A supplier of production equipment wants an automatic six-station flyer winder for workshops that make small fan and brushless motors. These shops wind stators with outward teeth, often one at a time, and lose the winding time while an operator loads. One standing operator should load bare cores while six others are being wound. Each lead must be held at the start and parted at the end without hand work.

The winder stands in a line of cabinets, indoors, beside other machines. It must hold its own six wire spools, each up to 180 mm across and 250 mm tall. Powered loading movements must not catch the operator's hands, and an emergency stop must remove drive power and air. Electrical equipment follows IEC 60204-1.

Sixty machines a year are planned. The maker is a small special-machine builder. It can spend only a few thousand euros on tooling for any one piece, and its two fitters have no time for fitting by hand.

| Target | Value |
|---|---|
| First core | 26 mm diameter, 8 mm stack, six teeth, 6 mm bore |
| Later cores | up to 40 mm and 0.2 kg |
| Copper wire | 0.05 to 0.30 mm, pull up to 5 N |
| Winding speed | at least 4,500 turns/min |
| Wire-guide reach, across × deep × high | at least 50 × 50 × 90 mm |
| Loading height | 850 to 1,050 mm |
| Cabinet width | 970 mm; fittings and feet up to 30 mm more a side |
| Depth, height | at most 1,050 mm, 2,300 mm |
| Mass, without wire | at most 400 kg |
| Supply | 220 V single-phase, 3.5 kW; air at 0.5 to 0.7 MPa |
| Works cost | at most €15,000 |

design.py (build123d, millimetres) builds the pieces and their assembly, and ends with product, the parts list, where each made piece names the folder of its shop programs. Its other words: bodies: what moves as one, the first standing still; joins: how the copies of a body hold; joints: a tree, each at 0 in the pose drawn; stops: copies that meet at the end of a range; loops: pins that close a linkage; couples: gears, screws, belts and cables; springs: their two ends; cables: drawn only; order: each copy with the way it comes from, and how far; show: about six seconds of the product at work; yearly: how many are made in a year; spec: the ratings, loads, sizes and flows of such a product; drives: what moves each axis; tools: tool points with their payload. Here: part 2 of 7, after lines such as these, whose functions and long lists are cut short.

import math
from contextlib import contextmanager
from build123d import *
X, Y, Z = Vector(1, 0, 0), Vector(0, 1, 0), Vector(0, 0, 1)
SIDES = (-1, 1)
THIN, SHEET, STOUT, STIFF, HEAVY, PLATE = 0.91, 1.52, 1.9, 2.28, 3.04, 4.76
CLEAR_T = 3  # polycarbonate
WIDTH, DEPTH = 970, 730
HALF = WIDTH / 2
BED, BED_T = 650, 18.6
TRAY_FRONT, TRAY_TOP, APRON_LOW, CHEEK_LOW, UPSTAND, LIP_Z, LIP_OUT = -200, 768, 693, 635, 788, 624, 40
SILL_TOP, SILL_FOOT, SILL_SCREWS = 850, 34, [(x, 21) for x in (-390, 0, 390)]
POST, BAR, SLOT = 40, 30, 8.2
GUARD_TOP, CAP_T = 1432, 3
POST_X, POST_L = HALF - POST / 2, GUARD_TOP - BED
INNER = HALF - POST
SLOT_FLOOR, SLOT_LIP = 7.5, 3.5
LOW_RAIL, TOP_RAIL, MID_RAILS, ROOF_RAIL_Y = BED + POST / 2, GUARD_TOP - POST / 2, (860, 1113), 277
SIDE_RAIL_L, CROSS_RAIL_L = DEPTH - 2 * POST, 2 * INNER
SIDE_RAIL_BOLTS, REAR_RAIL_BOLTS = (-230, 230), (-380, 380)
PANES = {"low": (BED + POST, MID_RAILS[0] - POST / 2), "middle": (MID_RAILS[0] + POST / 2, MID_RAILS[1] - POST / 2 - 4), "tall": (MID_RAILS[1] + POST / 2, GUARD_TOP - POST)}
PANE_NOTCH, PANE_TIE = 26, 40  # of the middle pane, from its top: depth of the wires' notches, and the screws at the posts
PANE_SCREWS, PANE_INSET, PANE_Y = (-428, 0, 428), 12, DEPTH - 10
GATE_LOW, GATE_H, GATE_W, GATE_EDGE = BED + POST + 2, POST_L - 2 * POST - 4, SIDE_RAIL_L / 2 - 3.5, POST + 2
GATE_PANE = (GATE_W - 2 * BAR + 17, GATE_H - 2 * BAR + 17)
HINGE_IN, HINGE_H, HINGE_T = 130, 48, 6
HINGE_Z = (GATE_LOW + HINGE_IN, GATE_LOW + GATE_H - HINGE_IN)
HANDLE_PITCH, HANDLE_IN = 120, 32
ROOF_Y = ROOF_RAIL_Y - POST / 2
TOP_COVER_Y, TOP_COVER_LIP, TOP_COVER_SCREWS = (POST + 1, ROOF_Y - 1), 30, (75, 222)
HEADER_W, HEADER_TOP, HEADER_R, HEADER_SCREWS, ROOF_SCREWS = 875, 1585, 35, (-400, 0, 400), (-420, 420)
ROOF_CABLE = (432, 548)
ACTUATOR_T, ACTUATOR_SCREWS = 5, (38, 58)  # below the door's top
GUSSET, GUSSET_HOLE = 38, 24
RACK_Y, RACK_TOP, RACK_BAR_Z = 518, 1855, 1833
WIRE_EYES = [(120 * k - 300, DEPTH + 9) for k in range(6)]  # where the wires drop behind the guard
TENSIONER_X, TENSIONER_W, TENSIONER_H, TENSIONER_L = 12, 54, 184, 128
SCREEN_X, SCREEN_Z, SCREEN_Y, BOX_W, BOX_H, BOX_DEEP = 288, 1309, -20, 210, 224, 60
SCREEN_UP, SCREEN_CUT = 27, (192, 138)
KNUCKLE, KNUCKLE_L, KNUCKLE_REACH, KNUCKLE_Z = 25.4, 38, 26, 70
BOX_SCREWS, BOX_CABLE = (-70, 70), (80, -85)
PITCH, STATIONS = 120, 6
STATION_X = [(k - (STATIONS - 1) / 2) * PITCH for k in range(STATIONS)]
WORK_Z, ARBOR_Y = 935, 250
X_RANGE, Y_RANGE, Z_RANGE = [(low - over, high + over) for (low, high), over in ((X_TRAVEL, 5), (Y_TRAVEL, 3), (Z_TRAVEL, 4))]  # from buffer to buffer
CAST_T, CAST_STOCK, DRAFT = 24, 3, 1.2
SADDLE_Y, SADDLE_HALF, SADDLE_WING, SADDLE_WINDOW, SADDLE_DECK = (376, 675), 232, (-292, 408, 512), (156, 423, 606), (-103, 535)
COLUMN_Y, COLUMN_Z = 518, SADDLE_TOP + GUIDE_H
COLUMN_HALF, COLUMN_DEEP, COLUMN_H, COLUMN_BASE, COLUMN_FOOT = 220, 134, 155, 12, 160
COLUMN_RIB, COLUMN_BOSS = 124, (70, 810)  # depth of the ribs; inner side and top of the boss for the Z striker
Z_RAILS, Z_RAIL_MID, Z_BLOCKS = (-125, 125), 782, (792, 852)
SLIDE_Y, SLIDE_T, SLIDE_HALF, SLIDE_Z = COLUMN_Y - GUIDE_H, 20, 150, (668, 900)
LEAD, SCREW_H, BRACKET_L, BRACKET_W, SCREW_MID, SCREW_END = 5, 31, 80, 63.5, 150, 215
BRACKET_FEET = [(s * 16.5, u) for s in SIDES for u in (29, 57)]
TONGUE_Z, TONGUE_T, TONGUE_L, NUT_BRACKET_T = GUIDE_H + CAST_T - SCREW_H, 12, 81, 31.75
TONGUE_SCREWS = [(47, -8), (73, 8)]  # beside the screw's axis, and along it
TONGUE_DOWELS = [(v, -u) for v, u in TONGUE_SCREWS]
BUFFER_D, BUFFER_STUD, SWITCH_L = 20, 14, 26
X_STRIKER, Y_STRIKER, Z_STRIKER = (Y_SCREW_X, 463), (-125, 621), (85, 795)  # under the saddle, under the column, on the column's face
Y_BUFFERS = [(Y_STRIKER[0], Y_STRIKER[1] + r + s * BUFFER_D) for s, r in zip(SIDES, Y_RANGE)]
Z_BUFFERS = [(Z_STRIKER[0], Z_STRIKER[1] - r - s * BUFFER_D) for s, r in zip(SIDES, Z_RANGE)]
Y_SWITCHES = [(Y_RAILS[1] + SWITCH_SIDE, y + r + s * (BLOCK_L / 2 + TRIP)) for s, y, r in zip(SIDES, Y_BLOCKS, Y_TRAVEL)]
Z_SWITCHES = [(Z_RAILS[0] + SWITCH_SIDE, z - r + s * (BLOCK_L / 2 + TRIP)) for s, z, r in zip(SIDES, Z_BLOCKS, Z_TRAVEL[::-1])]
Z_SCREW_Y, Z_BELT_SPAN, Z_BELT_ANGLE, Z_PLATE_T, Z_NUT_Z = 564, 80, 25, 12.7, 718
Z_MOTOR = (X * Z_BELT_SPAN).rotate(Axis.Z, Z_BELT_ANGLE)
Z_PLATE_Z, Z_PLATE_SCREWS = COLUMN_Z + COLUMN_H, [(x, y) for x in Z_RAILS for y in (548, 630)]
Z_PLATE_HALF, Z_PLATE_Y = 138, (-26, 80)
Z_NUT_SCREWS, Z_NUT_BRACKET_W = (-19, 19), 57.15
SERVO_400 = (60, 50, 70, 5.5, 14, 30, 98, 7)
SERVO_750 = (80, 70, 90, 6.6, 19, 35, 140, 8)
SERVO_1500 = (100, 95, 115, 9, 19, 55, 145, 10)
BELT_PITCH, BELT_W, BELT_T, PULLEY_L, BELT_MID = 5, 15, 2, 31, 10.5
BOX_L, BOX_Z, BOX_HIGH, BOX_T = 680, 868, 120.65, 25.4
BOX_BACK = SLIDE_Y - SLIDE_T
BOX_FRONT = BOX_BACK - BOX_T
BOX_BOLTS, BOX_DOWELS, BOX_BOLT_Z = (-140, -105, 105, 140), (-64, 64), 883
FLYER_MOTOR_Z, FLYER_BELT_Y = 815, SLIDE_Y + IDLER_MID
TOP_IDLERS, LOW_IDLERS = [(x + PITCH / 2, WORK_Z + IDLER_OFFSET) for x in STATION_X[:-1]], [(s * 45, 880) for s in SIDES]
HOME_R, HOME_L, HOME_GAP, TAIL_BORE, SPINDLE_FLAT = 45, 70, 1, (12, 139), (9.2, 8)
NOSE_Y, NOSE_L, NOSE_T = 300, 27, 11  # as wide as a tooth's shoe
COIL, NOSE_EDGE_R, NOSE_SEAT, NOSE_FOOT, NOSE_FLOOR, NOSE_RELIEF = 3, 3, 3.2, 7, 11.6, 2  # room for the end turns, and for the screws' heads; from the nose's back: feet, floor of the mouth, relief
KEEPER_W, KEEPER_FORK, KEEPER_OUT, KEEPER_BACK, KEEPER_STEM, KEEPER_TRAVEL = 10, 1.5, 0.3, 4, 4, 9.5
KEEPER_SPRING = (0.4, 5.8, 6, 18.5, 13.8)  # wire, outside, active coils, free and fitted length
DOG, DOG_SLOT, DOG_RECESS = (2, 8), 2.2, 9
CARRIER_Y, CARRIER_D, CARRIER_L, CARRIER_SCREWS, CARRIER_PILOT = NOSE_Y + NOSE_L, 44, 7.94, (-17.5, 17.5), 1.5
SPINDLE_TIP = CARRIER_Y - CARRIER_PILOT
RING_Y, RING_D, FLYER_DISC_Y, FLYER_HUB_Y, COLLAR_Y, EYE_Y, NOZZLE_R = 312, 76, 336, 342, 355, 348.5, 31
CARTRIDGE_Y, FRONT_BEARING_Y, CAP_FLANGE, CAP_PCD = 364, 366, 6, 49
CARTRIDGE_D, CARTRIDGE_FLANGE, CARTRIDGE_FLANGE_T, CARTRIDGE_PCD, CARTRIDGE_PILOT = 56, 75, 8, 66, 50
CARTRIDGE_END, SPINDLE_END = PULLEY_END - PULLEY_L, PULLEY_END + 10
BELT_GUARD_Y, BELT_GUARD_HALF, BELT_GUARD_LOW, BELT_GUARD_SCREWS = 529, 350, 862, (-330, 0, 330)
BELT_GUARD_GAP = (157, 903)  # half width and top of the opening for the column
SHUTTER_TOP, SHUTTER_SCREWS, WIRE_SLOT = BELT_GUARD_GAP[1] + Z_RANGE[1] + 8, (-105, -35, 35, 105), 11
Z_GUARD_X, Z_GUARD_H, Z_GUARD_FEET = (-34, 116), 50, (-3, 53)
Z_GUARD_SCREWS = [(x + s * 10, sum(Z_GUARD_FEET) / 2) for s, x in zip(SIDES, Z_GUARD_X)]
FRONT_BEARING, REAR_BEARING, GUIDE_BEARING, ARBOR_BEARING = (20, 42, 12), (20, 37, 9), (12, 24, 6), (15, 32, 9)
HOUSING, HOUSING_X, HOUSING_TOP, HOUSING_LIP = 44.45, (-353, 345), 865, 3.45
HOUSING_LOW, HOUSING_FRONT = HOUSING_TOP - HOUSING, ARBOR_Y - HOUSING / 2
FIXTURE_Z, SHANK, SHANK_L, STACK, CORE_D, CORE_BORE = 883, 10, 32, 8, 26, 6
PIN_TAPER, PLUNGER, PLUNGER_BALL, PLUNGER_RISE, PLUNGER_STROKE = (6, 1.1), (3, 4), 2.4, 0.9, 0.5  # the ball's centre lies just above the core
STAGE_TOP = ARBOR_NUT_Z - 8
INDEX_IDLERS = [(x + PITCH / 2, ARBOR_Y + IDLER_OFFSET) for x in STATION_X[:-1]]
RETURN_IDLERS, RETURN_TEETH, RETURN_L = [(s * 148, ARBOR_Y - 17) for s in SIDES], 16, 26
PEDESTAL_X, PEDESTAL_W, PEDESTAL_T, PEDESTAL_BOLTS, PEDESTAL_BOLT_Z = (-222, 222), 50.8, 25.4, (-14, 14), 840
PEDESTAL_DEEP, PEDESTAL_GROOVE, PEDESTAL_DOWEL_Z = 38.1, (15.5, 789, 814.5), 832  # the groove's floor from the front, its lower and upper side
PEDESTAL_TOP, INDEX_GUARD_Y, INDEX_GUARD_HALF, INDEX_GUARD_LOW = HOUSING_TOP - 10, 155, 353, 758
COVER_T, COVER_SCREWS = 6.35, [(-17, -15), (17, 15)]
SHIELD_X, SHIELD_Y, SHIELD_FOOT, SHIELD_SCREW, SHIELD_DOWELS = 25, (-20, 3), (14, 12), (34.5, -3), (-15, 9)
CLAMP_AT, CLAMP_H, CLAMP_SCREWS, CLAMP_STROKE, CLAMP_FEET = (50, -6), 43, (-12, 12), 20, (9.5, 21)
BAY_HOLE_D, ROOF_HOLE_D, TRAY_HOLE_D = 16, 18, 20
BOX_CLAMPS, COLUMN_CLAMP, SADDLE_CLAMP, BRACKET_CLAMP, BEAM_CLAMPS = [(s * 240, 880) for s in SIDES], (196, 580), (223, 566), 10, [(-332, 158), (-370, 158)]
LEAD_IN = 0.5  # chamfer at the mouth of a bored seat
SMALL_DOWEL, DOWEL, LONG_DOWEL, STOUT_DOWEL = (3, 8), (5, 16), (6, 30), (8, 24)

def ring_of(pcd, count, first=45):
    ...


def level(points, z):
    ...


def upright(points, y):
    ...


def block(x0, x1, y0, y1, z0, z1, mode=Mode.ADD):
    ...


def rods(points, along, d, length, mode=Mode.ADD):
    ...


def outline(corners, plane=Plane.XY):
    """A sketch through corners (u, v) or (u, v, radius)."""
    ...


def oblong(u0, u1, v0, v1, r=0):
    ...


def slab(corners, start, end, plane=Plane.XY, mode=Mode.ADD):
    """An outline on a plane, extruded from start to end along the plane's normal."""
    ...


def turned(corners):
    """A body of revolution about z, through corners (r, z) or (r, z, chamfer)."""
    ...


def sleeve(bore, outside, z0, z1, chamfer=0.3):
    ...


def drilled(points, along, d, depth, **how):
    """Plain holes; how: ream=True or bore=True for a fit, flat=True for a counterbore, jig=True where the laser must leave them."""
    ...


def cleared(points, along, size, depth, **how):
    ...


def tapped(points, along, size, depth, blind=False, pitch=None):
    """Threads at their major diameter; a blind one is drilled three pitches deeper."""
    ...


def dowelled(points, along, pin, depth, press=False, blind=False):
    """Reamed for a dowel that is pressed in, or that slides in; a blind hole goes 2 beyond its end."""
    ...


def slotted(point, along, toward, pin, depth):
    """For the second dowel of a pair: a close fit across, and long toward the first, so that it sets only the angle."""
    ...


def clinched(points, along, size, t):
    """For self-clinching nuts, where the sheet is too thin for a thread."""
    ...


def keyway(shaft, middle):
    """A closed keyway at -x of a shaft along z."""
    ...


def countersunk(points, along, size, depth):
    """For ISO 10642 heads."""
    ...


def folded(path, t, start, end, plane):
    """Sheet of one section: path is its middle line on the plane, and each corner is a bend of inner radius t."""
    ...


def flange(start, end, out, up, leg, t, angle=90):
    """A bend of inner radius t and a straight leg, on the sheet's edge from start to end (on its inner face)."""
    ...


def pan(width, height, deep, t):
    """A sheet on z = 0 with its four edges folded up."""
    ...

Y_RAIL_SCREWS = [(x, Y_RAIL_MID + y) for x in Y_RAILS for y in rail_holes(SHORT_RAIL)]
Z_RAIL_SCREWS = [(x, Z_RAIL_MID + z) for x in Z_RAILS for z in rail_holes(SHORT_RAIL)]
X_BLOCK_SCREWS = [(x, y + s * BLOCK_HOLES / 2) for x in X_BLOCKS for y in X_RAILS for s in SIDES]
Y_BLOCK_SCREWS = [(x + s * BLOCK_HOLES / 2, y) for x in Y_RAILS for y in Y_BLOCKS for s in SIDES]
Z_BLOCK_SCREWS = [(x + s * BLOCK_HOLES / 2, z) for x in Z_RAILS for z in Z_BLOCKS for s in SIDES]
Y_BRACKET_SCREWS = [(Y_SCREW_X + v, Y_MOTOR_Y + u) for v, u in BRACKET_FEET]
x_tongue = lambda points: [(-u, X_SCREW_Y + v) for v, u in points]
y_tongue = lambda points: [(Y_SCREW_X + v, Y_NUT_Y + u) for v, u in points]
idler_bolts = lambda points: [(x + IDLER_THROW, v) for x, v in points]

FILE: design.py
# ---------------------------------------------------------------- guard

def profile_section(size, door=False):
    """T-slot profile, 40 or 30 square with 8 mm slots; the door profile is closed but for a glazing slot at +x."""
    h = size / 2
    lip, (wide, floor) = SLOT_LIP, (10, SLOT_FLOOR) if size == POST else (8, 6)
    room = [(h - lip, wide, 0.5), (wide + 2, wide, 0.5), (floor, floor - 2, 0.5), (floor, 2 - floor, 0.5), (wide + 2, -wide, 0.5), (h - lip, -wide, 0.5)]
    hollow, corner = outline(room), outline(oblong(wide + 2.4, h - 2.2, wide + 2.4, h - 2.2, 0.8)) if size == POST else None
    with BuildSketch() as section:
        RectangleRounded(size, size, 2)
        Circle(3.4 if size == POST else 2.5, mode=Mode.SUBTRACT)
        with PolarLocations(0, 4):
            add(hollow, mode=Mode.SUBTRACT)
            if corner:
                add(corner, mode=Mode.SUBTRACT)
        with PolarLocations(h - lip / 2, 1 if door else 4):
            Rectangle(lip + 1, 5 if door else SLOT, mode=Mode.SUBTRACT)
    return section.sketch


def profile(size, length, tapped_ends=(), door=False):
    """A length of profile along z from 0; the core is tapped at the ends named (0, 1)."""
    extrude(profile_section(size, door), amount=length, dir=Z)
    for end in tapped_ends:
        tapped([(0, 0, end * length)], Z * (1 - 2 * end), 8 if size == POST else 6, 18, blind=True)


def bolt_through(heights, along, size=POST, bolt=8):
    """For a screw whose head sinks to the slot's floor and whose shank crosses the profile."""
    floor = SLOT_FLOOR if size == POST else 6
    points = [Vector(0, 0, z) - along * (size / 2) for z in heights]
    cleared(points, along, bolt, size)
    drilled(points, along, 14.5 if bolt == 8 else 11, size / 2 - floor, flat=True)


def guard_post(outward=None):
    with BuildPart() as part:
        profile(POST, POST_L)
        bolt_through((LOW_RAIL - BED, TOP_RAIL - BED), -Y if outward else Y)
        if outward:
            bolt_through([z - BED for z in MID_RAILS], X * -outward)
    return part.part


def make_front_post():
    return guard_post()


def make_left_rear_post():
    return guard_post(-1)


def make_right_rear_post():
    return guard_post(1)


def make_low_side_rail():
    with BuildPart() as part:
        profile(POST, SIDE_RAIL_L, (0, 1))
        bolt_through([SIDE_RAIL_L / 2 + y for y in SIDE_RAIL_BOLTS], -X, bolt=6)
    return part.part


def make_top_side_rail():
    with BuildPart() as part:
        profile(POST, SIDE_RAIL_L, (0, 1))
        bolt_through([ROOF_RAIL_Y - POST], -X)
    return part.part


def make_low_rear_rail():
    with BuildPart() as part:
        profile(POST, CROSS_RAIL_L)
        bolt_through([INNER + x for x in REAR_RAIL_BOLTS], -X, bolt=6)
    return part.part


def make_cross_rail():
    with BuildPart() as part:
        profile(POST, CROSS_RAIL_L, (0, 1))
    return part.part


def make_rack_post():
    with BuildPart() as part:
        profile(POST, RACK_TOP - GUARD_TOP)
        bolt_through([RACK_BAR_Z - GUARD_TOP], -X, bolt=6)
    return part.part


def make_rack_bar():
    with BuildPart() as part:
        profile(BAR, CROSS_RAIL_L, (0, 1))
        bolt_through([INNER + TENSIONER_X + x for x in STATION_X], X, BAR, 6)
    return part.part


def gate_stile(hinged):
    with BuildPart() as part:
        profile(BAR, GATE_H, door=True)
        bolt_through((BAR / 2, GATE_H - BAR / 2), X, BAR, 6)
        if hinged:
            tapped([(0, BAR / 2, z - GATE_LOW) for z in HINGE_Z], -Y, 5, BAR / 2, blind=True)
        else:  # at both ends, so that it serves either hand
            tapped([(0, BAR / 2, z) for v in ACTUATOR_SCREWS for z in (v, GATE_H - v)], -Y, 4, SLOT_LIP)
    return part.part


def make_hinge_stile():
    return gate_stile(True)


def make_meeting_stile():
    return gate_stile(False)


def make_door_rail():
    with BuildPart() as part:
        profile(BAR, GATE_W - 2 * BAR, (0, 1), door=True)
    return part.part


def make_door_pane():
    u, v = GATE_PANE[0] / 2, GATE_PANE[1] / 2
    with BuildPart() as part:
        block(-u, u, -v, v, -PLATE / 2, PLATE / 2)
        cleared([(u - HANDLE_IN, s * HANDLE_PITCH / 2, PLATE / 2) for s in SIDES], -Z, 6, PLATE)
    return part.part


def rear_pane(which):
    v = (PANES[which][1] - PANES[which][0]) / 2
    with BuildPart() as part:
        slab(oblong(1 - INNER, INNER - 1, 1 - v, v - 1, 2), 0, PLATE)
        cleared([(x, s * (v - PANE_INSET), PLATE) for x in PANE_SCREWS for s in SIDES], -Z, 5, PLATE)
    return part.part


def make_low_pane():
    return rear_pane("low")


def make_tall_pane():
    return rear_pane("tall")


def make_middle_pane():
    """Closes the slot where the wires come in, but for an open notch at each; +y is down."""
    v = (PANES["middle"][1] - PANES["middle"][0]) / 2
    with BuildPart() as part:
        slab(oblong(1 - INNER, INNER - 1, 1 - v, v - 1, 2), 0, PLATE)
        for x, _ in WIRE_EYES:
            slab(oblong(x - WIRE_SLOT / 2, x + WIRE_SLOT / 2, -v - 10, PANE_NOTCH - v, 4), 0, PLATE, mode=Mode.SUBTRACT)
        cleared([(x, v - PANE_INSET, PLATE) for x in PANE_SCREWS] + [(s * (INNER - PANE_INSET), PANE_TIE - v, PLATE) for s in SIDES], -Z, 5, PLATE)
    return part.part


def make_top_cover():
    """Closes the top ahead of the roof; its turned-up edges keep it from sagging. z = 0 lies on the side rails."""
    t, (front, rear), high = CLEAR_T, TOP_COVER_Y, TOP_COVER_LIP
    with BuildPart() as part:
        folded([(front + t / 2, high), (front + t / 2, t / 2), (rear - t / 2, t / 2), (rear - t / 2, high)], t, 1 - HALF, HALF - 1, Plane.YZ)
        cleared([(s * POST_X, y, t) for s in SIDES for y in TOP_COVER_SCREWS], -Z, 5, t)
    return part.part


def strip_section():
    """Cover strip for an 8 mm slot: a cap on the profile's face (x = 0) and two legs with barbs."""
    w, lip = SLOT / 2 - 0.05, SLOT_LIP + 0.05
    half = [(0.8, 5), (0, 5), (0, w), (-lip, w), (-lip, w + 0.55), (-lip - 0.4, w + 0.55), (-lip - 1.6, w - 0.3), (-lip - 1.6, w - 0.9), (-0.2, w - 0.9)]
    return half + [(u, -v) for u, v in half[::-1]]


HINGE_LOW, HINGE_HIGH = HINGE_Z[0] - HINGE_H / 2 - 1, HINGE_Z[1] + HINGE_H / 2 + 1
STRIPS = {"Post strip": POST_L, "Front strip": GUARD_TOP - UPSTAND - 1, "End strip": HINGE_LOW - BED, "Middle strip": HINGE_Z[1] - HINGE_Z[0] - HINGE_H - 2,
          "Side rail strip": SIDE_RAIL_L - 2, "Cross rail strip": CROSS_RAIL_L - 2, "Brow strip": ROOF_Y - POST - 2, "Rack strip": RACK_TOP - GUARD_TOP - GUSSET - 2,
          "Rack side strip": RACK_TOP - GUARD_TOP, "Inner strip": GUARD_TOP - SILL_TOP - 1}


def slot_strip(name):
    with BuildPart() as part:
        slab(strip_section(), 0, STRIPS[name])
    return part.part


def make_post_strip():
    return slot_strip("Post strip")


def make_front_strip():
    return slot_strip("Front strip")


def make_end_strip():
    return slot_strip("End strip")


def make_middle_strip():
    return slot_strip("Middle strip")


def make_side_rail_strip():
    return slot_strip("Side rail strip")


def make_cross_rail_strip():
    return slot_strip("Cross rail strip")


def make_brow_strip():
    return slot_strip("Brow strip")


def make_rack_strip():
    return slot_strip("Rack strip")


def make_rack_side_strip():
    return slot_strip("Rack side strip")


def make_inner_strip():
    return slot_strip("Inner strip")


def make_roof():
    with BuildPart() as part:
        slab(oblong(1 - INNER, INNER - 1, ROOF_Y, DEPTH, 2), 0, HEAVY)
        cleared([(x, ROOF_RAIL_Y, HEAVY) for x in HEADER_SCREWS] + [(x, DEPTH - POST / 2, HEAVY) for x in ROOF_SCREWS], -Z, 5, HEAVY)
        drilled([(*ROOF_CABLE, HEAVY)], -Z, ROOF_HOLE_D, HEAVY)
    return part.part


def make_wire_bar():
    """Carries a row of eyelets behind the guard."""
    with BuildPart() as part:
        slab(oblong(ROOF_SCREWS[0] - 10, ROOF_SCREWS[1] + 10, DEPTH - POST / 2 - 9, DEPTH + 18, 4), 0, STOUT)
        cleared([(x, DEPTH - POST / 2, STOUT) for x in ROOF_SCREWS], -Z, 5, STOUT)
        drilled(level(WIRE_EYES, STOUT), -Z, TAIL_BORE[0], STOUT)
    return part.part


def make_header():
    """Its face is y = 0 and its foot z = 0."""
    t, u, high = HEAVY, HEADER_W / 2, HEADER_TOP - GUARD_TOP - HEAVY
    with BuildPart() as part:
        slab([(-u, 2 * t), (u, 2 * t), (u, high, HEADER_R), (-u, high, HEADER_R)], -t, 0, Plane.XZ)
        flange((-u, t, 2 * t), (u, t, 2 * t), -Z, Y, 30, t)
        cleared([(x, POST / 2, t) for x in HEADER_SCREWS], -Z, 5, t)
    return part.part


def make_screen_box():
    """Its face lies on z = 0; +y is down, and the knuckles are at +x."""
    t = SHEET
    with BuildPart() as part:
        pan(BOX_W, BOX_H, BOX_DEEP, t)
        slab(oblong(-SCREEN_CUT[0] / 2, SCREEN_CUT[0] / 2, -SCREEN_UP - SCREEN_CUT[1] / 2, SCREEN_CUT[1] / 2 - SCREEN_UP, 1), 0, t, mode=Mode.SUBTRACT)
        cleared([(BOX_W / 2, s * KNUCKLE_Z, POST / 2 - SCREEN_Y) for s in SIDES], -X, 5, t)
        for s in SIDES:
            cleared([(x, s * BOX_H / 2, BOX_DEEP - 13) for x in BOX_SCREWS], Y * -s, 4, t)
    return part.part


def make_screen_lid():
    """Closes the box from behind; z = 0 is its outer face."""
    t, v = STOUT, BOX_H / 2 - SHEET
    with BuildPart() as part:
        folded([(t / 2 - v, -20), (t / 2 - v, -t / 2), (v - t / 2, -t / 2), (v - t / 2, -20)], t, 2 - BOX_W / 2, BOX_W / 2 - 2, Plane.YZ)
        for s in SIDES:
            clinched([(x, s * v, -13) for x in BOX_SCREWS], Y * -s, 4, t)
        drilled([(BOX_CABLE[0], -BOX_CABLE[1], 0)], -Z, BAY_HOLE_D, t)
    return part.part


def make_name_plate():
    with BuildPart() as part:
        slab(oblong(-101, 101, -30, 30, 2), 0, THIN)
    return part.part


def make_knuckle():
    """Its foot is z = 0; the pivot runs along y."""
    h = KNUCKLE / 2
    with BuildPart() as part:
        block(-h, h, -h, h, 0, KNUCKLE_L)
        cleared([(0, 0, KNUCKLE_L)], -Z, 5, KNUCKLE_L)
        drilled([(0, 0, KNUCKLE_L)], -Z, 9.5, KNUCKLE_L - 8, flat=True)
        cleared([(0, h, KNUCKLE_REACH)], -Y, 6, KNUCKLE)
    return part.part


# ---------------------------------------------------------------- XYZ stack

def drafted(corners, z0, z1, mode=Mode.ADD):
    """A wall or pocket of a sand casting: the outline, counter-clockwise, holds at z0 and narrows toward z1."""
    way = 1 if z1 > z0 else -1
    section = outline([(x, y * way, r) for x, y, r in corners[::way]], Plane(origin=(0, 0, z0), x_dir=X, z_dir=Z * way))
    extrude(section, amount=abs(z1 - z0), taper=DRAFT, mode=mode)


def saddle_casting():
    (y0, y1), h, (wing, w0, w1), (u, v0, v1) = SADDLE_Y, SADDLE_HALF, SADDLE_WING, SADDLE_WINDOW
    top, (dx, dy) = CAST_T + CAST_STOCK, SADDLE_DECK
    with BuildPart() as part:
        drafted([(-h, y0, 12), (h, y0, 12), (h, y1, 6), (-h, y1, 6), (-h, w1, 12), (wing, w1, 12), (wing, w0, 12), (-h, w0, 12)], -CAST_STOCK, top)
        drafted([(-u - 1, v0 - 1, 4), (u + 1, v0 - 1, 4), (u + 1, v1 + 1, 4), (dx, v1 + 1, 4), (dx, dy, 6), (-u - 1, dy, 4)], top, -CAST_STOCK, Mode.SUBTRACT)
        for recess in (oblong(dx + 3, 125, v1 + 14, y1 - 13, 10), oblong(-128, -35, y0 + 12, v0 - 12, 8), oblong(35, 128, y0 + 12, v0 - 12, 8)):
            drafted(recess, top, 12, Mode.SUBTRACT)
        fillet(part.edges().filter_by_position(Axis.Z, 11.99, 12.01), 3)
    return part.part


def make_saddle():
    casting = saddle_casting()
    with BuildPart() as part:
        add(casting)
        block(-HALF, HALF, 0, DEPTH, 0, CAST_T, Mode.INTERSECT)
        cleared(level(X_BLOCK_SCREWS, CAST_T), -Z, 5, CAST_T)
        tapped(level(Y_SWITCHES, CAST_T), -Z, 3, 8, blind=True)
        tapped(level([SADDLE_CLAMP], CAST_T), -Z, 4, 10, blind=True)
        tapped(level([X_STRIKER] + Y_BUFFERS, CAST_T), -Z, 10, CAST_T)
        tapped(level(Y_RAIL_SCREWS, CAST_T), -Z, 5, 12, blind=True)
        tapped(level(Y_BRACKET_SCREWS, CAST_T), -Z, 6, 15, blind=True)
        tapped(level(x_tongue(TONGUE_SCREWS), CAST_T), -Z, 8, CAST_T)
        dowelled(level(x_tongue(TONGUE_DOWELS), CAST_T), -Z, STOUT_DOWEL, CAST_T, press=True)
    return part.part


def column_casting():
    """y = 0 is the face for the Z blocks, z = 0 the face for the Y blocks."""
    front, low, top = -CAST_STOCK, -CAST_STOCK, COLUMN_H + CAST_STOCK
    with BuildPart() as part:
        drafted([(-COLUMN_HALF, front, 6), (-36, front, 6), (-36, 78, 10), (36, 78, 10), (36, front, 6), (COLUMN_HALF, front, 6), (COLUMN_HALF, COLUMN_DEEP, 10), (-COLUMN_HALF, COLUMN_DEEP, 10)], low, COLUMN_BASE)
        for s, x in zip(SIDES, Z_RAILS):
            drafted(oblong(*sorted((s * COLUMN_FOOT, s * (COLUMN_HALF - 3))), front + 5, COLUMN_DEEP - 5, 10), COLUMN_BASE - 1, CAST_T + CAST_STOCK)
            drafted([(x - 27, front - 2, 5), (x + 27, front - 2, 5), (x + 27, CAST_T + 4, 5), (x + 10, CAST_T + 4, 3), (x + 10, COLUMN_RIB, 6), (x - 10, COLUMN_RIB, 6), (x - 10, CAST_T + 4, 3), (x - 27, CAST_T + 4, 5)], low, top)
        drafted(oblong(COLUMN_BOSS[0], Z_RAILS[1] - 15, front - 1, CAST_T + 2, 5), low, COLUMN_BOSS[1] - COLUMN_Z)
        roots = part.edges().filter_by(Axis.Y).filter_by_position(Axis.Z, COLUMN_BASE - 0.01, COLUMN_BASE + 0.01)
        fillet([edge for edge in roots if abs(abs(edge.center().X) - Z_RAILS[1]) < 11], 3)
        pads = part.edges().filter_by(Axis.Y).filter_by_position(Axis.Z, COLUMN_BASE - 0.01, COLUMN_BASE + 0.01)
        fillet([edge for edge in pads if abs(abs(edge.center().X) - COLUMN_FOOT) < 1 or abs(edge.center().X - COLUMN_BOSS[0]) < 1], 2)
    return part.part


def make_column():
    casting, flat = column_casting(), lambda points: [(x, y - COLUMN_Y) for x, y in points]
    with BuildPart() as part:
        add(casting)
        block(-HALF, HALF, 0, DEPTH, 0, COLUMN_H, Mode.INTERSECT)
        for s in SIDES:
            block(s * (COLUMN_FOOT - 1), s * HALF, 0, DEPTH, CAST_T, COLUMN_H, Mode.SUBTRACT)
        cleared(level(flat(Y_BLOCK_SCREWS), 0), Z, 5, CAST_T)
        tapped(level(flat(y_tongue(TONGUE_SCREWS)), 0), Z, 8, CAST_T)
        dowelled(level(flat(y_tongue(TONGUE_DOWELS)), 0), Z, STOUT_DOWEL, CAST_T, press=True)
        tapped(level(flat([COLUMN_CLAMP]), CAST_T), -Z, 4, 10, blind=True)
        tapped(level(flat([Y_STRIKER]), 0), Z, 10, BUFFER_STUD + 3, blind=True)
        tapped([(Z_STRIKER[0], 0, Z_STRIKER[1] - COLUMN_Z)], Y, 10, BUFFER_STUD + 3, blind=True)
        tapped(level(flat(Z_PLATE_SCREWS), COLUMN_H), -Z, 6, 15, blind=True)
        seats = [(x, z - COLUMN_Z) for x, z in Z_BLOCK_SCREWS]
        cleared(upright(seats, 0), Y, 5, CAST_T + 4)
        drilled(upright(seats, CAST_T + 5), -Y, 10, 5, flat=True)
    return part.part


def slide_casting():
    """Lies as cast: z = 0 is the face for the rails, +z the front, y = 0 the flyer motor's axis."""
    y0, y1, top = SLIDE_Z[0] - FLYER_MOTOR_Z, SLIDE_Z[1] - FLYER_MOTOR_Z, SLIDE_T + CAST_STOCK
    with BuildPart() as part:
        drafted(oblong(-SLIDE_HALF - 1, SLIDE_HALF + 1, y0, y1, 6), -CAST_STOCK, top)
        with Locations((0, 0, -CAST_STOCK)):
            Cone(SERVO_1500[1] / 2 - 4, SERVO_1500[1] / 2 - 3, top + CAST_STOCK, align=(Align.CENTER, Align.CENTER, Align.MIN), mode=Mode.SUBTRACT)
        for s in SIDES:
            drafted([(s * 40, y0 + 28, 8), (s * 108, y0 + 28, 8), (s * 108, -5, 8), (s * 62, -5, 8), (s * 62, -62, 8), (s * 40, -62, 8)][::s], top, 8, Mode.SUBTRACT)
        fillet(part.edges().filter_by_position(Axis.Z, 7.99, 8.01), 3)
    return part.part


def make_z_slide():
    casting, spots = slide_casting(), lambda points, z: [(x, v - FLYER_MOTOR_Z, z) for x, v in points]
    with BuildPart() as part:
        add(casting)
        block(-HALF, HALF, -HALF, HALF, 0, SLIDE_T, Mode.INTERSECT)
        drilled([(0, 0, SLIDE_T)], -Z, SERVO_1500[1], SLIDE_T, bore=True)
        tapped(level(ring_of(SERVO_1500[2], 4), SLIDE_T) + spots([(x, BOX_BOLT_Z) for x in BOX_BOLTS], SLIDE_T), -Z, 8, SLIDE_T)
        dowelled(spots([(x, BOX_BOLT_Z) for x in BOX_DOWELS], SLIDE_T), -Z, LONG_DOWEL, SLIDE_T, press=True)
        seats = spots([(x, Z_NUT_Z + NUT_BRACKET_T / 2) for x in Z_NUT_SCREWS], SLIDE_T)
        cleared(seats, -Z, 8, SLIDE_T)
        drilled(seats, -Z, 14.5, 9, flat=True)
        tapped(spots(idler_bolts(LOW_IDLERS), SLIDE_T), -Z, 6, SLIDE_T)
        tapped(spots(Z_RAIL_SCREWS, 0), Z, 5, 12, blind=True)
        tapped(spots(Z_BUFFERS, 0), Z, 10, SLIDE_T)
        tapped(spots(Z_SWITCHES, 0), Z, 3, 8, blind=True)
    return part.part


SUPPORT_SEAT = 36  # FK12 support's spigot, bored in line with the motor's
BRACKET_POCKET = (22, 20, 66, 10 - SCREW_H, 8.5)  # half width, from, to, floor, corner


def make_motor_bracket():
    """For X and Y: the motor's face is z = 0, the screw runs along +z, and y is up."""
    half, z0, z1, floor, r = BRACKET_POCKET
    with BuildPart() as part:
        block(-BRACKET_W / 2, BRACKET_W / 2, -SCREW_H, SCREW_H, 0, BRACKET_L)
        slab(oblong(-half, half, z0, z1, r), -SCREW_H, -floor, Plane.XZ, Mode.SUBTRACT)
        cleared([(x, -SCREW_H, z) for x, z in BRACKET_FEET], Y, 6, floor + SCREW_H)
        drilled([(0, 0, 0)], Z, SUPPORT_SEAT, BRACKET_L, bore=True)
        drilled([(0, 0, 0)], Z, SERVO_400[1], 4, bore=True, flat=True)
        tapped(level(ring_of(SERVO_400[2], 4), 0), Z, 5, 11, blind=True)
        chamfer(part.faces().sort_by(Axis.Z)[-1].inner_wires()[0].edges(), LEAD_IN)
        tapped(level(ring_of(44, 4), BRACKET_L), -Z, 4, 8, blind=True)
        tapped([(0, SCREW_H, BRACKET_CLAMP)], -Y, 4, SCREW_H - SUPPORT_SEAT / 2 + 1, blind=True)  # tapped before the bore, which opens it
    return part.part


NUT_BRACKET = [(25, -25, 5), (25, TONGUE_Z + TONGUE_T, 5), (-TONGUE_L, TONGUE_Z + TONGUE_T, 2), (-TONGUE_L, TONGUE_Z), (-25, TONGUE_Z, 6.5), (-25, -25, 5)]


def make_nut_bracket():
    """Lies as the motor bracket does; its tongue rests on the saddle or the column, and two dowels take the thrust."""
    h = NUT_BRACKET_T / 2
    with BuildPart() as part:
        slab(NUT_BRACKET, -h, h)
        drilled([(0, 0, h)], -Z, 28, NUT_BRACKET_T, bore=True)
        tapped(level(ring_of(38, 4), h), -Z, 5, 12, blind=True)
        cleared([(-v, TONGUE_Z + TONGUE_T, u) for v, u in TONGUE_SCREWS], -Y, 8, TONGUE_T)
        dowelled([(-v, TONGUE_Z + TONGUE_T, u) for v, u in TONGUE_DOWELS], -Y, STOUT_DOWEL, TONGUE_T)
    return part.part


def make_z_nut_bracket():
    reach = Z_SCREW_Y - SLIDE_Y
    with BuildPart() as part:
        block(-Z_NUT_BRACKET_W / 2, Z_NUT_BRACKET_W / 2, -reach, 26, 0, NUT_BRACKET_T)
        drilled([(0, 0, NUT_BRACKET_T)], -Z, 36, NUT_BRACKET_T, bore=True)
        tapped(level(ring_of(47, 4), NUT_BRACKET_T), -Z, 6, 14, blind=True)
        tapped([(x, -reach, NUT_BRACKET_T / 2) for x in Z_NUT_SCREWS], Y, 8, 18, blind=True)
    return part.part


def make_z_plate():
    """Tops the column, and carries the Z screw's support at its origin and the Z motor, which shifts 1.2 each way in its holes to tension the belt."""
    t = Z_PLATE_T
    with BuildPart() as part:
        slab(oblong(-Z_PLATE_HALF, Z_PLATE_HALF, *Z_PLATE_Y, 6), 0, t)
        drilled([(0, 0, 0)], Z, 40, t, bore=True)
        drilled([Z_MOTOR], Z, SERVO_750[1] + 3, t)
        tapped(level(ring_of(50, 4), 0), Z, 5, t)
        drilled([Z_MOTOR + p for p in level(ring_of(SERVO_750[2], 4), 0)], Z, 8.5, t)
        tapped(level(Z_GUARD_SCREWS, 0), Z, 4, t)
        cleared([(x, y - Z_SCREW_Y, 0) for x, y in Z_PLATE_SCREWS], Z, 6, t)
        tapped([(x, Z_PLATE_Y[0], t / 2) for x in SHUTTER_SCREWS], Y, 4, 9, blind=True)
    return part.part


def make_z_guard():
    """Stands on the Z plate, over the belt; one station's wire passes through its slot."""
    t, (left, right), front, rear, wire = SHEET, Z_GUARD_X, Z_PLATE_Y[0] + 1, Z_PLATE_Y[1] - 4, PITCH / 2
    with BuildPart() as part:
        folded([(left, 2 * t), (left, Z_GUARD_H - t / 2), (right, Z_GUARD_H - t / 2), (right, 2 * t)], t, -rear, -front, Plane.XZ)
        flange((left + 2 * t, rear, Z_GUARD_H - t), (right - 2 * t, rear, Z_GUARD_H - t), Y, -Z, Z_GUARD_H - 8, t)
        for s, x in zip(SIDES, Z_GUARD_X):
            flange((x + s * t / 2, Z_GUARD_FEET[0], 2 * t), (x + s * t / 2, Z_GUARD_FEET[1], 2 * t), -Z, X * s, 14, t)
        slab(oblong(wire - WIRE_SLOT / 2, wire + WIRE_SLOT / 2, front - 10, front + 30, 4), Z_GUARD_H - t, Z_GUARD_H, mode=Mode.SUBTRACT)
        cleared(level(Z_GUARD_SCREWS, t), -Z, 4, t)
    return part.part


def make_shutter():
    """Stands on the Z plate's front edge, and closes the belt guard's opening at every height of the head; y = 0 is the plate's underside."""
    u, top = BELT_GUARD_GAP[0] + 6, SHUTTER_TOP - Z_PLATE_Z
    with BuildPart() as part:
        slab(oblong(-u, u, 0.5, top, 4), 0, CLEAR_T)
        for s in SIDES:  # for the two middle wires
            slab(oblong((s * PITCH - WIRE_SLOT) / 2, (s * PITCH + WIRE_SLOT) / 2, WORK_Z + Z_RANGE[0] - Z_PLATE_Z, top + 10, 4), 0, CLEAR_T, mode=Mode.SUBTRACT)
        cleared([(x, Z_PLATE_T / 2, CLEAR_T) for x in SHUTTER_SCREWS], -Z, 4, CLEAR_T)
    return part.part


# ---------------------------------------------------------------- flyers: the turned pieces lie along z, which points to the rear, with +x up

def make_flyer_box():
    """z = 0 is its back and y = 0 the row of spindles."""
    t, spots = BOX_T, lambda points: [(x, z - WORK_Z, BOX_T) for x, z in points]
    with BuildPart() as part:
        block(-BOX_L / 2, BOX_L / 2, BOX_Z - WORK_Z, BOX_Z + BOX_HIGH - WORK_Z, 0, t)
        drilled([(x, 0, t) for x in STATION_X], -Z, CARTRIDGE_PILOT, t, bore=True)
        tapped([(x + u, v, t) for x in STATION_X for u, v in ring_of(CARTRIDGE_PCD, 3, -90)], -Z, 5, 14, blind=True)
        cleared(spots([(x, BOX_BOLT_Z) for x in BOX_BOLTS]), -Z, 8, t)
        dowelled(spots([(x, BOX_BOLT_Z) for x in BOX_DOWELS]), -Z, LONG_DOWEL, t)
        tapped(spots(BOX_CLAMPS), -Z, 4, 10, blind=True)
        tapped(spots(idler_bolts(TOP_IDLERS)), -Z, 6, t)
        tapped([(x, BOX_Z + BOX_HIGH - WORK_Z, t / 2) for x in BELT_GUARD_SCREWS], -Y, 4, 9, blind=True)
        tapped(spots([(STATION_X[0], WORK_Z + HOME_R)]), -Z, 8, t, pitch=1)
    return part.part


def make_belt_guard():
    """Covers the flyer belt from above, behind and both ends; z = 0 is the top of the box."""
    t, top, u = CLEAR_T, BOX_Z + BOX_HIGH, BELT_GUARD_HALF
    with BuildPart() as part:
        folded([(BOX_FRONT, t / 2), (BELT_GUARD_Y + t / 2, t / 2), (BELT_GUARD_Y + t / 2, BELT_GUARD_LOW - top)], t, -u, u, Plane.YZ)
        slab(oblong(-BELT_GUARD_GAP[0], BELT_GUARD_GAP[0], BELT_GUARD_LOW - top - 10, BELT_GUARD_GAP[1] - top, 4), -BELT_GUARD_Y - t, -BELT_GUARD_Y, Plane.XZ, Mode.SUBTRACT)
        for s in SIDES:
            flange((s * u, BELT_GUARD_Y, BELT_GUARD_LOW - top), (s * u, BELT_GUARD_Y, -3 * t), X * s, -Y, BELT_GUARD_Y - BOX_BACK - 2 * t, t)
        cleared([(x, BOX_BACK - BOX_T / 2, t) for x in BELT_GUARD_SCREWS], -Z, 4, t)
        for x in STATION_X:  # the wire comes in from above
            slab(oblong(x - WIRE_SLOT / 2, x + WIRE_SLOT / 2, WORK_Z - top - 8, WORK_Z - top + 14, 4), -BELT_GUARD_Y - t, -BELT_GUARD_Y, Plane.XZ, Mode.SUBTRACT)
    return part.part


def make_cartridge():
    """z = 0 is the face that bears on the box. The front pair of bearings locates the spindle; the rear one floats."""
    front, seat, back = CARTRIDGE_Y - BOX_FRONT, FRONT_BEARING_Y + 2 * FRONT_BEARING[2] - BOX_FRONT, CARTRIDGE_END - BOX_FRONT
    body, rim, pilot, t = CARTRIDGE_D / 2, CARTRIDGE_FLANGE / 2, CARTRIDGE_PILOT / 2 - 0.01, CARTRIDGE_FLANGE_T
    with BuildPart() as part:
        turned([(FRONT_BEARING[1] / 2, front, 0.5), (body, front, 0.5), (body, -t), (rim, -t, 0.5), (rim, 0, 0.5), (pilot, 0), (pilot, back, 1),
                (REAR_BEARING[1] / 2, back, 0.5), (REAR_BEARING[1] / 2, back - REAR_BEARING[2] - 0.5), (17, back - REAR_BEARING[2] - 0.5), (17, seat), (FRONT_BEARING[1] / 2, seat)])
        cleared(level(ring_of(CARTRIDGE_PCD, 3, 180), 0), -Z, 5, t)
        tapped(level(ring_of(CAP_PCD, 3, 0), front), Z, 3, 8, blind=True)
    return part.part


def make_bearing_cap():
    """Its bore runs clear round the spindle's collar, as a gap seal."""
    spigot, r = FRONT_BEARING_Y - CARTRIDGE_Y, FRONT_BEARING[1] / 2 - 0.05
    with BuildPart() as part:
        turned([(13.3, -CAP_FLANGE, 0.3), (CARTRIDGE_D / 2, -CAP_FLANGE, 0.5), (CARTRIDGE_D / 2, 0, 0.3), (r, 0), (r, spigot, 0.3), (18, spigot), (18, spigot - 1), (13.3, spigot - 1)])
        cleared(level(ring_of(CAP_PCD, 3, 0), -CAP_FLANGE), Z, 3, CAP_FLANGE)
    return part.part


DOG_ROOM = (CARRIER_Y, CARRIER_Y - NOSE_RELIEF + DOG[0] + KEEPER_TRAVEL + 0.7)  # the recess behind the spindle's lip

def make_spindle():
    """z = 0 is the shoulder for the front bearings; the wire comes in at the tail and leaves by the cross hole. The seats are ground to k5, drawn at their nominal size"""
    z = lambda y: y - FRONT_BEARING_Y
    tip, nose, tail = z(SPINDLE_TIP), z(SPINDLE_TIP + GUIDE_BEARING[2]), z(SPINDLE_END)
    with BuildPart() as part:
        turned([(3, tail - TAIL_BORE[1] - 1.8), (3, tip), (6, tip, 0.4), (6, nose), (7.5, nose, 0.3), (7.5, z(FLYER_DISC_Y)), (9.99, z(FLYER_DISC_Y), 0.5), (9.99, z(COLLAR_Y)), (13, z(COLLAR_Y), 0.3), (13, 0, 0.3),
                (10, 0), (10, tail, 1), (TAIL_BORE[0] / 2, tail), (TAIL_BORE[0] / 2, tail - TAIL_BORE[1])])
        rods([(0, 0, z(DOG_ROOM[0]))], Z, DOG_RECESS, DOG_ROOM[1] - DOG_ROOM[0], Mode.SUBTRACT)
        block(-DOG_SLOT / 2, DOG_SLOT / 2, -6, 6, tip, z(DOG_ROOM[0]) + 0.2, Mode.SUBTRACT)  # slot for the dog
        drilled([(10, 0, z(EYE_Y))], -X, 4, 10)
        block(-11, -SPINDLE_FLAT[0], -6, 6, z(EYE_Y) - SPINDLE_FLAT[1] / 2, z(EYE_Y) + SPINDLE_FLAT[1] / 2, Mode.SUBTRACT)  # flat for the flyer's set screw
    return part.part


def make_spindle_spacer():
    with BuildPart() as part:
        sleeve(20.2, 25, 0, CARTRIDGE_END - REAR_BEARING[2] - FRONT_BEARING_Y - 2 * FRONT_BEARING[2])
    return part.part


def make_flyer():
    """A ring on a disc and hub; z = 0 is the hub's back."""
    z = lambda y: y - COLLAR_Y
    with BuildPart() as part:
        turned([(RING_D / 2 - 3, z(RING_Y), 0.6), (RING_D / 2, z(RING_Y), 0.6), (RING_D / 2, z(FLYER_HUB_Y), 1), (17, z(FLYER_HUB_Y)), (17, 0, 0.5), (10, 0, 0.5), (10, z(FLYER_DISC_Y), 0.3), (RING_D / 2 - 3, z(FLYER_DISC_Y))])
        thick = FLYER_HUB_Y - FLYER_DISC_Y
        drilled([(NOZZLE_R, 0, z(FLYER_HUB_Y))], -Z, 3, thick, ream=True)
        drilled([(-NOZZLE_R, 0, z(FLYER_HUB_Y))], -Z, 5.98, thick, ream=True)  # for the pin that balances the nozzle
        drilled(level(ring_of(52, 4), z(FLYER_HUB_Y)), -Z, 14, thick)
        drilled([(17, 0, z(EYE_Y))], -X, 4, 8)
        tapped([(-17, 0, z(EYE_Y))], X, 5, 8)
    return part.part


def make_guide_carrier():
    """Its bearing stands proud, as the pilot for the nose."""
    with BuildPart() as part:
        rods([(0, 0, 0)], Z, CARRIER_D, CARRIER_L)
        drilled([(0, 0, 0)], Z, 21, CARRIER_L, jig=True)
        drilled([(0, 0, 0)], Z, GUIDE_BEARING[1], GUIDE_BEARING[2] - CARRIER_PILOT, bore=True, flat=True)
        tapped([(x, 0, 0) for x in CARRIER_SCREWS], Z, 3, CARRIER_L)
    return part.part


MOUTH, LIP = STACK / 2 + COIL, 1.8
KEEPER_GAP, KEEPER_CHAMFER = STACK + 0.2, 0.4
KEEPERS = [f"keeper {k + 1}" for k in range(STATIONS)]
NOSE_FLANK = [(NOSE_FOOT, CARRIER_D / 2), (NOSE_FOOT, 13.5, 2.1), (14, 13.5, 10), (NOSE_L + 4, MOUTH + LIP - 1.4)]  # it runs out beyond the lip
NOSE_HALF = [(0, CARRIER_D / 2), *NOSE_FLANK[:3], (NOSE_L, MOUTH + LIP + 0.05, 0.9), (NOSE_L, MOUTH, 0.7), (NOSE_FLOOR, MOUTH, 2.1)]
mirrored = lambda half: half + [(u, -v, *r) for u, v, *r in half[::-1]]
NOSE, NOSE_BLANK = mirrored(NOSE_HALF), mirrored([NOSE_HALF[0], *NOSE_FLANK])
KEEPER_FLOOR = NOSE_L + KEEPER_OUT
TOUCH_Y = ARBOR_Y + CORE_D / 2 - CARRIER_Y + KEEPER_FLOOR  # Y at which the keeper lands on the shoe
KEEPER_BOSS = NOSE_FLOOR + KEEPER_TRAVEL


def make_guide_nose():
    """The wire slides down its rounded, polished flanks, and off the lips that stand clear over the coil; +x points at the work."""
    h, screws = NOSE_T / 2, [(NOSE_FOOT, v, 0) for v in CARRIER_SCREWS]
    with BuildPart() as part:
        slab(NOSE_BLANK, -h, h)
        fillet([e for e in part.edges() if abs(abs(e.center().Z) - h) < 1e-6 and NOSE_FOOT - 0.1 < e.center().X < NOSE_L], NOSE_EDGE_R)
        slab([(u, v * 2) if abs(v) > 13 else (u, v, *r) for u, v, *r in NOSE[:1] + NOSE[4:-4] + NOSE[-1:]], -h, h, mode=Mode.INTERSECT)
        drilled([(0, 0, 0)], X, GUIDE_BEARING[1] + 0.02, CARRIER_PILOT, flat=True)
        drilled([(0, 0, 0)], X, 21, NOSE_RELIEF, flat=True)
        drilled([(NOSE_FLOOR, 0, 0)], -X, KEEPER_STEM, NOSE_FLOOR - NOSE_RELIEF, ream=True)
        drilled([(NOSE_FLOOR, 0, 0)], -X, 6.3, NOSE_FLOOR - KEEPER_BOSS + KEEPER_SPRING[4], flat=True)
        cleared(screws, -X, 3, NOSE_FOOT)
        drilled([(NOSE_FOOT + 1, v, 0) for v in CARRIER_SCREWS], -X, 6, NOSE_SEAT + 1, flat=True)
    return part.part


def make_guide_keeper():
    """Sprung tongue between the lips; +z points at the work, from the nose's back. Its fork takes the tooth's shoe, which holds the nose still while the flyer turns.
    Off the shoe it slides out, and its dog drops into the spindle's slot, which locks the nose to the flyer."""
    back, tip, r, fork = KEEPER_FLOOR - KEEPER_BACK, KEEPER_FLOOR + KEEPER_FORK, math.hypot(MOUTH, KEEPER_W / 2), KEEPER_GAP / 2
    end, stem = NOSE_RELIEF - DOG[0] - 1.5, KEEPER_STEM / 2 - 0.025
    with BuildPart() as part:
        turned([(0, end), (stem, end, 0.3), (stem, KEEPER_BOSS, 0.45), (4.5, KEEPER_BOSS, 0.3), (4.5, back, 0.45), (round(r, 1), back, 0.3), (round(r, 1), tip), (0, tip)])
        block(0.12 - MOUTH, MOUTH - 0.12, -KEEPER_W / 2, KEEPER_W / 2, end, tip, Mode.INTERSECT)
        slab([(s * u, v) for s in SIDES for u, v in [(fork, KEEPER_FLOOR), (fork, tip - KEEPER_CHAMFER), (fork + KEEPER_CHAMFER, tip)][::s]], -r, r, Plane.XZ, Mode.SUBTRACT)
        dowelled([(0, stem, NOSE_RELIEF - DOG[0] / 2)], -Y, DOG, KEEPER_STEM, press=True)
    return part.part


def make_keeper_spring():
    wire, outside, *_, fitted = KEEPER_SPRING
    with BuildPart() as part:
        rods([(0, 0, 0)], Z, outside, fitted)
        rods([(0, 0, 0)], Z, outside - 2 * wire, fitted, Mode.SUBTRACT)
    return part.part


def make_idler_spacer():
    with BuildPart() as part:
        sleeve(6.6, 15, 0, SLIDE_T, 0.5)
    return part.part


def home_disc(bore):
    r = HOME_R
    with BuildPart() as part:
        rods([(0, 0, 0)], Z, 2 * r + 8, SHEET)
        drilled([(0, 0, SHEET)], -Z, bore + 0.2, SHEET)
        slab(oblong(r - 5, r + 6, -5, 5, 2), 0, SHEET, mode=Mode.SUBTRACT)
        drilled([(-30, s * 7, SHEET) for s in SIDES], -Z, 9, SHEET)  # balance the notch
    return part.part


def make_flyer_home_disc():
    return home_disc(FRONT_BEARING[0])


def make_index_home_disc():
    return home_disc(ARBOR_BEARING[0])


# ---------------------------------------------------------------- index unit and loading tables

SHIELD_SCREWS = [(x + s * SHIELD_SCREW[0], SHIELD_SCREW[1]) for x in STATION_X for s in SIDES]
SHIELD_PINS = [(x, y) for x, _ in SHIELD_SCREWS for y in SHIELD_DOWELS]
HOUSING_SCREWS = [(x + u, v) for x in STATION_X for u, v in COVER_SCREWS]
COVER_PINS = [(x + s * 51, 0) for s, x in ((-1, STATION_X[1]), (-1, STATION_X[-1]))]
INDEX_HOME = (STATION_X[0] - HOME_R, 0)


def make_index_housing():
    """z = 0 is its top and y = 0 the row of arbors."""
    h, under = HOUSING / 2, lambda points: [(x, y - ARBOR_Y, -HOUSING) for x, y in points]
    with BuildPart() as part:
        block(*HOUSING_X, -h, h, -HOUSING, 0)
        drilled([(x, 0, 0) for x in STATION_X], -Z, 28, HOUSING)
        drilled([(x, 0, 0) for x in STATION_X], -Z, ARBOR_BEARING[1], HOUSING - HOUSING_LIP, bore=True, flat=True)
        tapped(level(HOUSING_SCREWS, 0), -Z, 4, 12, blind=True)
        dowelled(level(COVER_PINS, 0), -Z, DOWEL, DOWEL[1] - COVER_T, press=True, blind=True)
        drilled([(*INDEX_HOME, 0)], -Z, 9, HOUSING - 16)  # the home switch's tail and lead
        tapped([(*INDEX_HOME, -HOUSING)], Z, 8, 16, pitch=1)
        tapped(under(idler_bolts(INDEX_IDLERS)), Z, 6, 14, blind=True)
        tapped(under(RETURN_IDLERS), Z, 5, 12, blind=True)
        tapped([(x + u, -h, PEDESTAL_BOLT_Z - HOUSING_TOP) for x in PEDESTAL_X for u in PEDESTAL_BOLTS], Y, 8, 18, blind=True)
        dowelled([(x, -h, PEDESTAL_DOWEL_Z - HOUSING_TOP) for x in PEDESTAL_X], Y, LONG_DOWEL, LONG_DOWEL[1] / 2, press=True, blind=True)
    return part.part


def make_index_cover():
    h, (u, v) = HOUSING / 2, CLAMP_AT
    with BuildPart() as part:
        slab(oblong(INDEX_HOME[0] + 4.5, STATION_X[-1] + u + 9, -h, h, 3), 0, COVER_T)
        drilled([(x, 0, COVER_T) for x in STATION_X], -Z, 28, COVER_T)
        countersunk(level(HOUSING_SCREWS, COVER_T), -Z, 4, COVER_T)
        dowelled([(*COVER_PINS[0], COVER_T)], -Z, DOWEL, COVER_T)
        slotted((*COVER_PINS[1], COVER_T), -Z, X, DOWEL, COVER_T)
        dowelled(level(SHIELD_PINS, COVER_T), -Z, SMALL_DOWEL, COVER_T, press=True)
        tapped(level(SHIELD_SCREWS + [(x + u, v + w) for x in STATION_X for w in CLAMP_FEET], COVER_T), -Z, 4, COVER_T)
    return part.part


def make_pedestal():
    """The housing sits on its ledge, over a groove for the arbor belt; y = 0 is its front."""
    high, ledge, deep, (floor, low, top) = PEDESTAL_TOP - BED, HOUSING_LOW - BED, PEDESTAL_DEEP, PEDESTAL_GROOVE
    with BuildPart() as part:
        block(-PEDESTAL_W / 2, PEDESTAL_W / 2, 0, deep, 0, high)
        block(-PEDESTAL_W, PEDESTAL_W, PEDESTAL_T, deep, ledge, high, Mode.SUBTRACT)
        block(-PEDESTAL_W, PEDESTAL_W, floor, deep, low - BED, top - BED, Mode.SUBTRACT)
        tapped([(x, deep / 2, 0) for x in PEDESTAL_BOLTS], Z, 8, 20, blind=True)
        dowelled([(0, deep / 2, 0)], Z, STOUT_DOWEL, STOUT_DOWEL[1] / 2, blind=True)
        cleared([(x, PEDESTAL_T, PEDESTAL_BOLT_Z - BED) for x in PEDESTAL_BOLTS], -Y, 8, PEDESTAL_T)
        dowelled([(0, PEDESTAL_T, PEDESTAL_DOWEL_Z - BED)], -Y, LONG_DOWEL, PEDESTAL_T)
        tapped([(0, PEDESTAL_T / 2, high)], -Z, 4, 9, blind=True)
    return part.part


def make_index_guard():
    """Screens the index belts from the hands at the tables; z = 0 is the top of the pedestals."""
    t, u, slope = SHEET, INDEX_GUARD_HALF, 40  # the tables' pins swing over the slope
    with BuildPart() as part:
        folded([(HOUSING_FRONT - 0.5, t / 2), (INDEX_GUARD_Y - t / 2 + slope, t / 2), (INDEX_GUARD_Y - t / 2, t / 2 - slope), (INDEX_GUARD_Y - t / 2, INDEX_GUARD_LOW - PEDESTAL_TOP)], t, -u, u, Plane.YZ)
        for s in SIDES:
            flange((s * u, INDEX_GUARD_Y, INDEX_GUARD_LOW - PEDESTAL_TOP), (s * u, INDEX_GUARD_Y, -slope - 2 * t), X * s, Y, HOUSING_FRONT - INDEX_GUARD_Y - 2 * t, t)
        cleared([(x, HOUSING_FRONT - PEDESTAL_T / 2, t) for x in PEDESTAL_X], -Z, 4, t)
    return part.part


def make_arbor():
    """z = 0 is the shoulder on the upper bearing. The seat is ground to k5, drawn at its nominal size"""
    top, nut, end = FIXTURE_Z - HOUSING_TOP, STAGE_TOP - HOUSING_TOP, STAGE_TOP - PULLEY_L - HOUSING_TOP
    with BuildPart() as part:
        turned([(0, end), (5.99, end, 0.5), (5.99, nut), (7.5, nut, 0.8), (7.5, 0), (10, 0, 0.3), (10, top, 0.5), (0, top)])
        drilled([(0, 0, top)], -Z, SHANK, SHANK_L + 2, ream=True, blind=True)
        tapped([(10, 0, top - 7)], -X, 4, 6)
        keyway(12, nut - PULLEY_L / 2)
    return part.part


def make_arbor_spacer():
    with BuildPart() as part:
        sleeve(27, ARBOR_BEARING[1] - 0.4, 0, HOUSING - HOUSING_LIP - 2 * ARBOR_BEARING[2])
    return part.part


def make_arbor_sleeve():
    """Lets the locknut clamp the pulley, at any angle, without loading the balls."""
    with BuildPart() as part:
        sleeve(ARBOR_BEARING[0] + 0.2, 19, 0, HOUSING - HOUSING_LIP - 2 * ARBOR_BEARING[2])
    return part.part


SEAT = WORK_Z - STACK / 2 - FIXTURE_Z
FLATS = ((SHANK / 2 - 1, -14, -3), (CORE_BORE / 2 - 0.6, SEAT, SEAT + 18))  # from the axis, from, to
CORE_FLAT, PLUNGER_Z = FLATS[1][0] + 0.03, SEAT + STACK + PLUNGER_RISE


def core_pin(neck, straight):
    """Quick-change pin for one core; z = 0 is its shoulder. One flat takes the set screw; the other drives the core, and runs out in the taper."""
    pin, tip = CORE_BORE / 2 - 0.02, SEAT + straight + PIN_TAPER[0]
    turned([(0, -SHANK_L), (SHANK / 2 - 0.01, -SHANK_L, 0.6), (SHANK / 2 - 0.01, 0), (6, 0, 0.3), (6, 16), (neck / 2, 19), (neck / 2, SEAT), (pin, SEAT), (pin, SEAT + straight), (pin - PIN_TAPER[1], tip, 0.5), (0, tip)])
    for x, z0, z1 in FLATS:
        block(x, 8, -8, 8, z0, z1, Mode.SUBTRACT)


def make_fixture():
    """On an arbor."""
    with BuildPart() as part:
        core_pin(7.6, STACK + PLUNGER[0])
        drilled([(FLATS[1][0], 0, PLUNGER_Z)], -X, PLUNGER[0] - 0.01, CORE_BORE, ream=True)  # the plunger is pressed in flush with the flat
    return part.part


def make_table_pin():
    with BuildPart() as part:
        core_pin(9, STACK)
    return part.part
